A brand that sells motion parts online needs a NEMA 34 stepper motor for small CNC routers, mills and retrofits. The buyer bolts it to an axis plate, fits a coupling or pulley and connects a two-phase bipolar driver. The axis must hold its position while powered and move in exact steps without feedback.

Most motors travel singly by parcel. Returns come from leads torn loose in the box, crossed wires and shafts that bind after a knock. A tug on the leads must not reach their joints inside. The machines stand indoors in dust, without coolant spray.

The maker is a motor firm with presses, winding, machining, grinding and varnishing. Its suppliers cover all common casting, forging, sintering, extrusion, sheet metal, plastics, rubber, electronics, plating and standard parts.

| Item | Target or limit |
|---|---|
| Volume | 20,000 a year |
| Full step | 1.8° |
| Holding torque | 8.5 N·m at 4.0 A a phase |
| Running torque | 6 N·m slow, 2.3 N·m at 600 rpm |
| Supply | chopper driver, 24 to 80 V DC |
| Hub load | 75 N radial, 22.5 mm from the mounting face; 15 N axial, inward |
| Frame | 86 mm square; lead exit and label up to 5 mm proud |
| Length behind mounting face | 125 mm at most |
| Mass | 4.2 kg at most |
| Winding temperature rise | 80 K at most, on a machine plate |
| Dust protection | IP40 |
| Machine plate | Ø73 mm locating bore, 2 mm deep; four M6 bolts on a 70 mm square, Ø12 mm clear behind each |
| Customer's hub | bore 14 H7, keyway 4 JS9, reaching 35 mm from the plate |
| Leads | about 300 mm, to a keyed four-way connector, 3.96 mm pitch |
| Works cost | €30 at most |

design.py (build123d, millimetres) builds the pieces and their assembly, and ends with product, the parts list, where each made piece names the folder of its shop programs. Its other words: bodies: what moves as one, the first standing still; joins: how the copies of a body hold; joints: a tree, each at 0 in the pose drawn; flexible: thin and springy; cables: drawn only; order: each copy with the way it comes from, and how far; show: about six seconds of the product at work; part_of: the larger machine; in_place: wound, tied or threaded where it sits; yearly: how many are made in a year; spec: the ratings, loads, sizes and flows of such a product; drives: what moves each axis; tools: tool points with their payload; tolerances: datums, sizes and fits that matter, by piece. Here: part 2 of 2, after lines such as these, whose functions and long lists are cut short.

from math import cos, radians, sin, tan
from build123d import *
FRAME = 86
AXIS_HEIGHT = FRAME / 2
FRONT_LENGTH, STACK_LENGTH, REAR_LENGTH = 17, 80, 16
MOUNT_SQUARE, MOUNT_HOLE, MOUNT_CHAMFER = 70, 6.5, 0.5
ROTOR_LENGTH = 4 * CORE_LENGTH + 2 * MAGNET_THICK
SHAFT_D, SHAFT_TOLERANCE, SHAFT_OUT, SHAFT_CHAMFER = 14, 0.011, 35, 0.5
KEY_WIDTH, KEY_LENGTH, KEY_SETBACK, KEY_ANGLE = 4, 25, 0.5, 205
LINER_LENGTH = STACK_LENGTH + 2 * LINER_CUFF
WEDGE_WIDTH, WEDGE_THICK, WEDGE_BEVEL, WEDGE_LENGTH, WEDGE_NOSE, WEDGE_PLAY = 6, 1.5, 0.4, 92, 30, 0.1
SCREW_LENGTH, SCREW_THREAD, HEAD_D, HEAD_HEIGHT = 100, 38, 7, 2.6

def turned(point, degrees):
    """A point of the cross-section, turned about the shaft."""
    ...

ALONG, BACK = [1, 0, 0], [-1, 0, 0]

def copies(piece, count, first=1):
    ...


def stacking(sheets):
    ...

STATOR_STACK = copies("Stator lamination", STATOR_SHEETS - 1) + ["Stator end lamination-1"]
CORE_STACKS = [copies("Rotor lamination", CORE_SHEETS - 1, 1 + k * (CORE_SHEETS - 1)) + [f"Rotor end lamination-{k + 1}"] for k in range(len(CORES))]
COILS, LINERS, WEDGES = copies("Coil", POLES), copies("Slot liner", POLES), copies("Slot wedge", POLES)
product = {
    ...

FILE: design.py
    "order": [
        # The leads are soldered flat on their pads and tied down on the board's tongue
        {"group": "board", "steps": [{"put": ["Connection board-1"]}, {"put": ["Lead tie-1"], "from": [0, 1, 0], "travel": 10}]},
        {"group": "wound stator", "steps": [
            *stacking(STATOR_STACK),
            {"put": LINERS, "from": ALONG, "travel": LINER_LENGTH + 5},
            {"put": ["End insulator-1"], "from": ALONG, "travel": 10},
            {"put": ["End insulator-2"], "from": BACK, "travel": 10},
            {"put": COILS, "in_place": "wound"},
            {"put": WEDGES, "from": ALONG, "travel": WEDGE_LENGTH + 10},
            # Once the tails are soldered, the winding is tested, impregnated with class B varnish and baked, with bore and end faces masked
            {"put": ["@board"], "from": BACK, "travel": 10},
            {"put": ["Grommet-1"], "from": [0, 1, 0], "travel": 20}]},
        *[{"group": f"core {k + 1}", "steps": stacking(core)} for k, core in enumerate(CORE_STACKS)],
        {"group": "rotor", "steps": [
            {"put": ["Shaft-1"]},
            # Pressed up to the collar in a fixture that indexes the teeth, then ground, and magnetised with like poles in the middle
            *[{"put": [name], "from": BACK, "travel": ROTOR_LENGTH + 20} for name in ("@core 4", "Magnet-2", "@core 3", "@core 2", "Magnet-1", "@core 1")],
            {"put": ["Bearing inner ring-1", "Bearing outer ring-1"], "from": ALONG, "travel": 60},
            {"put": ["Bearing inner ring-2", "Bearing outer ring-2"], "from": BACK, "travel": 20}]},
        # Grease keeps shim and wave washer in their seat
        {"group": "rear end", "steps": [
            {"put": ["Rear bell-1"]}, {"put": ["Shim-1"], "from": ALONG, "travel": 20}, {"put": ["Wave washer-1"], "from": ALONG, "travel": 20}]},
        {"put": ["Front bell-1"]},
        {"put": ["@rotor"], "from": BACK, "travel": 60},
        # Against the magnets' pull the shaft is held between centres, the rear one reaching through the stator,
        # which runs on a slide in line with them, chamfered end first, on to the front spigot
        {"put": ["@wound stator"], "from": BACK, "travel": 110},
        {"put": ["@rear end"], "from": BACK, "travel": 20},
        {"put": copies("Spring washer", 4), "from": ALONG, "travel": 10},
        {"put": copies("Tie screw", 4), "from": ALONG, "travel": SCREW_LENGTH + 10},
        {"put": ["Key-1"], "from": [0, *turned((1, 0), KEY_ANGLE)], "travel": 10},
        {"put": ["Label-1"], "from": [0, -1, 0], "travel": 10},
        {"put": ["Plug-1"], "from": [0, -1, 0], "travel": 10},
    ],
    "show": [*[{"move": {"shaft": 1.8 * k}, "seconds": 0.2} for k in range(1, 6)],
             {"move": {"shaft": 90}, "seconds": 1}, {"move": {"shaft": 810}, "seconds": 2.5, "steady": True}, {"move": {"shaft": 0}, "seconds": 2}],
    "spec": {
        "size": [SHAFT_OUT + FRONT_LENGTH + STACK_LENGTH + REAR_LENGTH, None, FRAME], "grams": 3650,
        "mates": [["Front bell-1", f"holes {MOUNT_SQUARE}"]],
        "volts": 48, "watts": 19,
        "loads": [{"joint": "shaft", "newton_metres": 8.5},
                  {"on": "Shaft-1", "newtons": 75, "way": [0, 0, -1], "at": [SHAFT_OUT - KEY_LENGTH / 2, 0, AXIS_HEIGHT]},
                  {"on": "Shaft-1", "newtons": 15, "way": BACK, "at": [SHAFT_OUT, 0, AXIS_HEIGHT]}],
    },
}
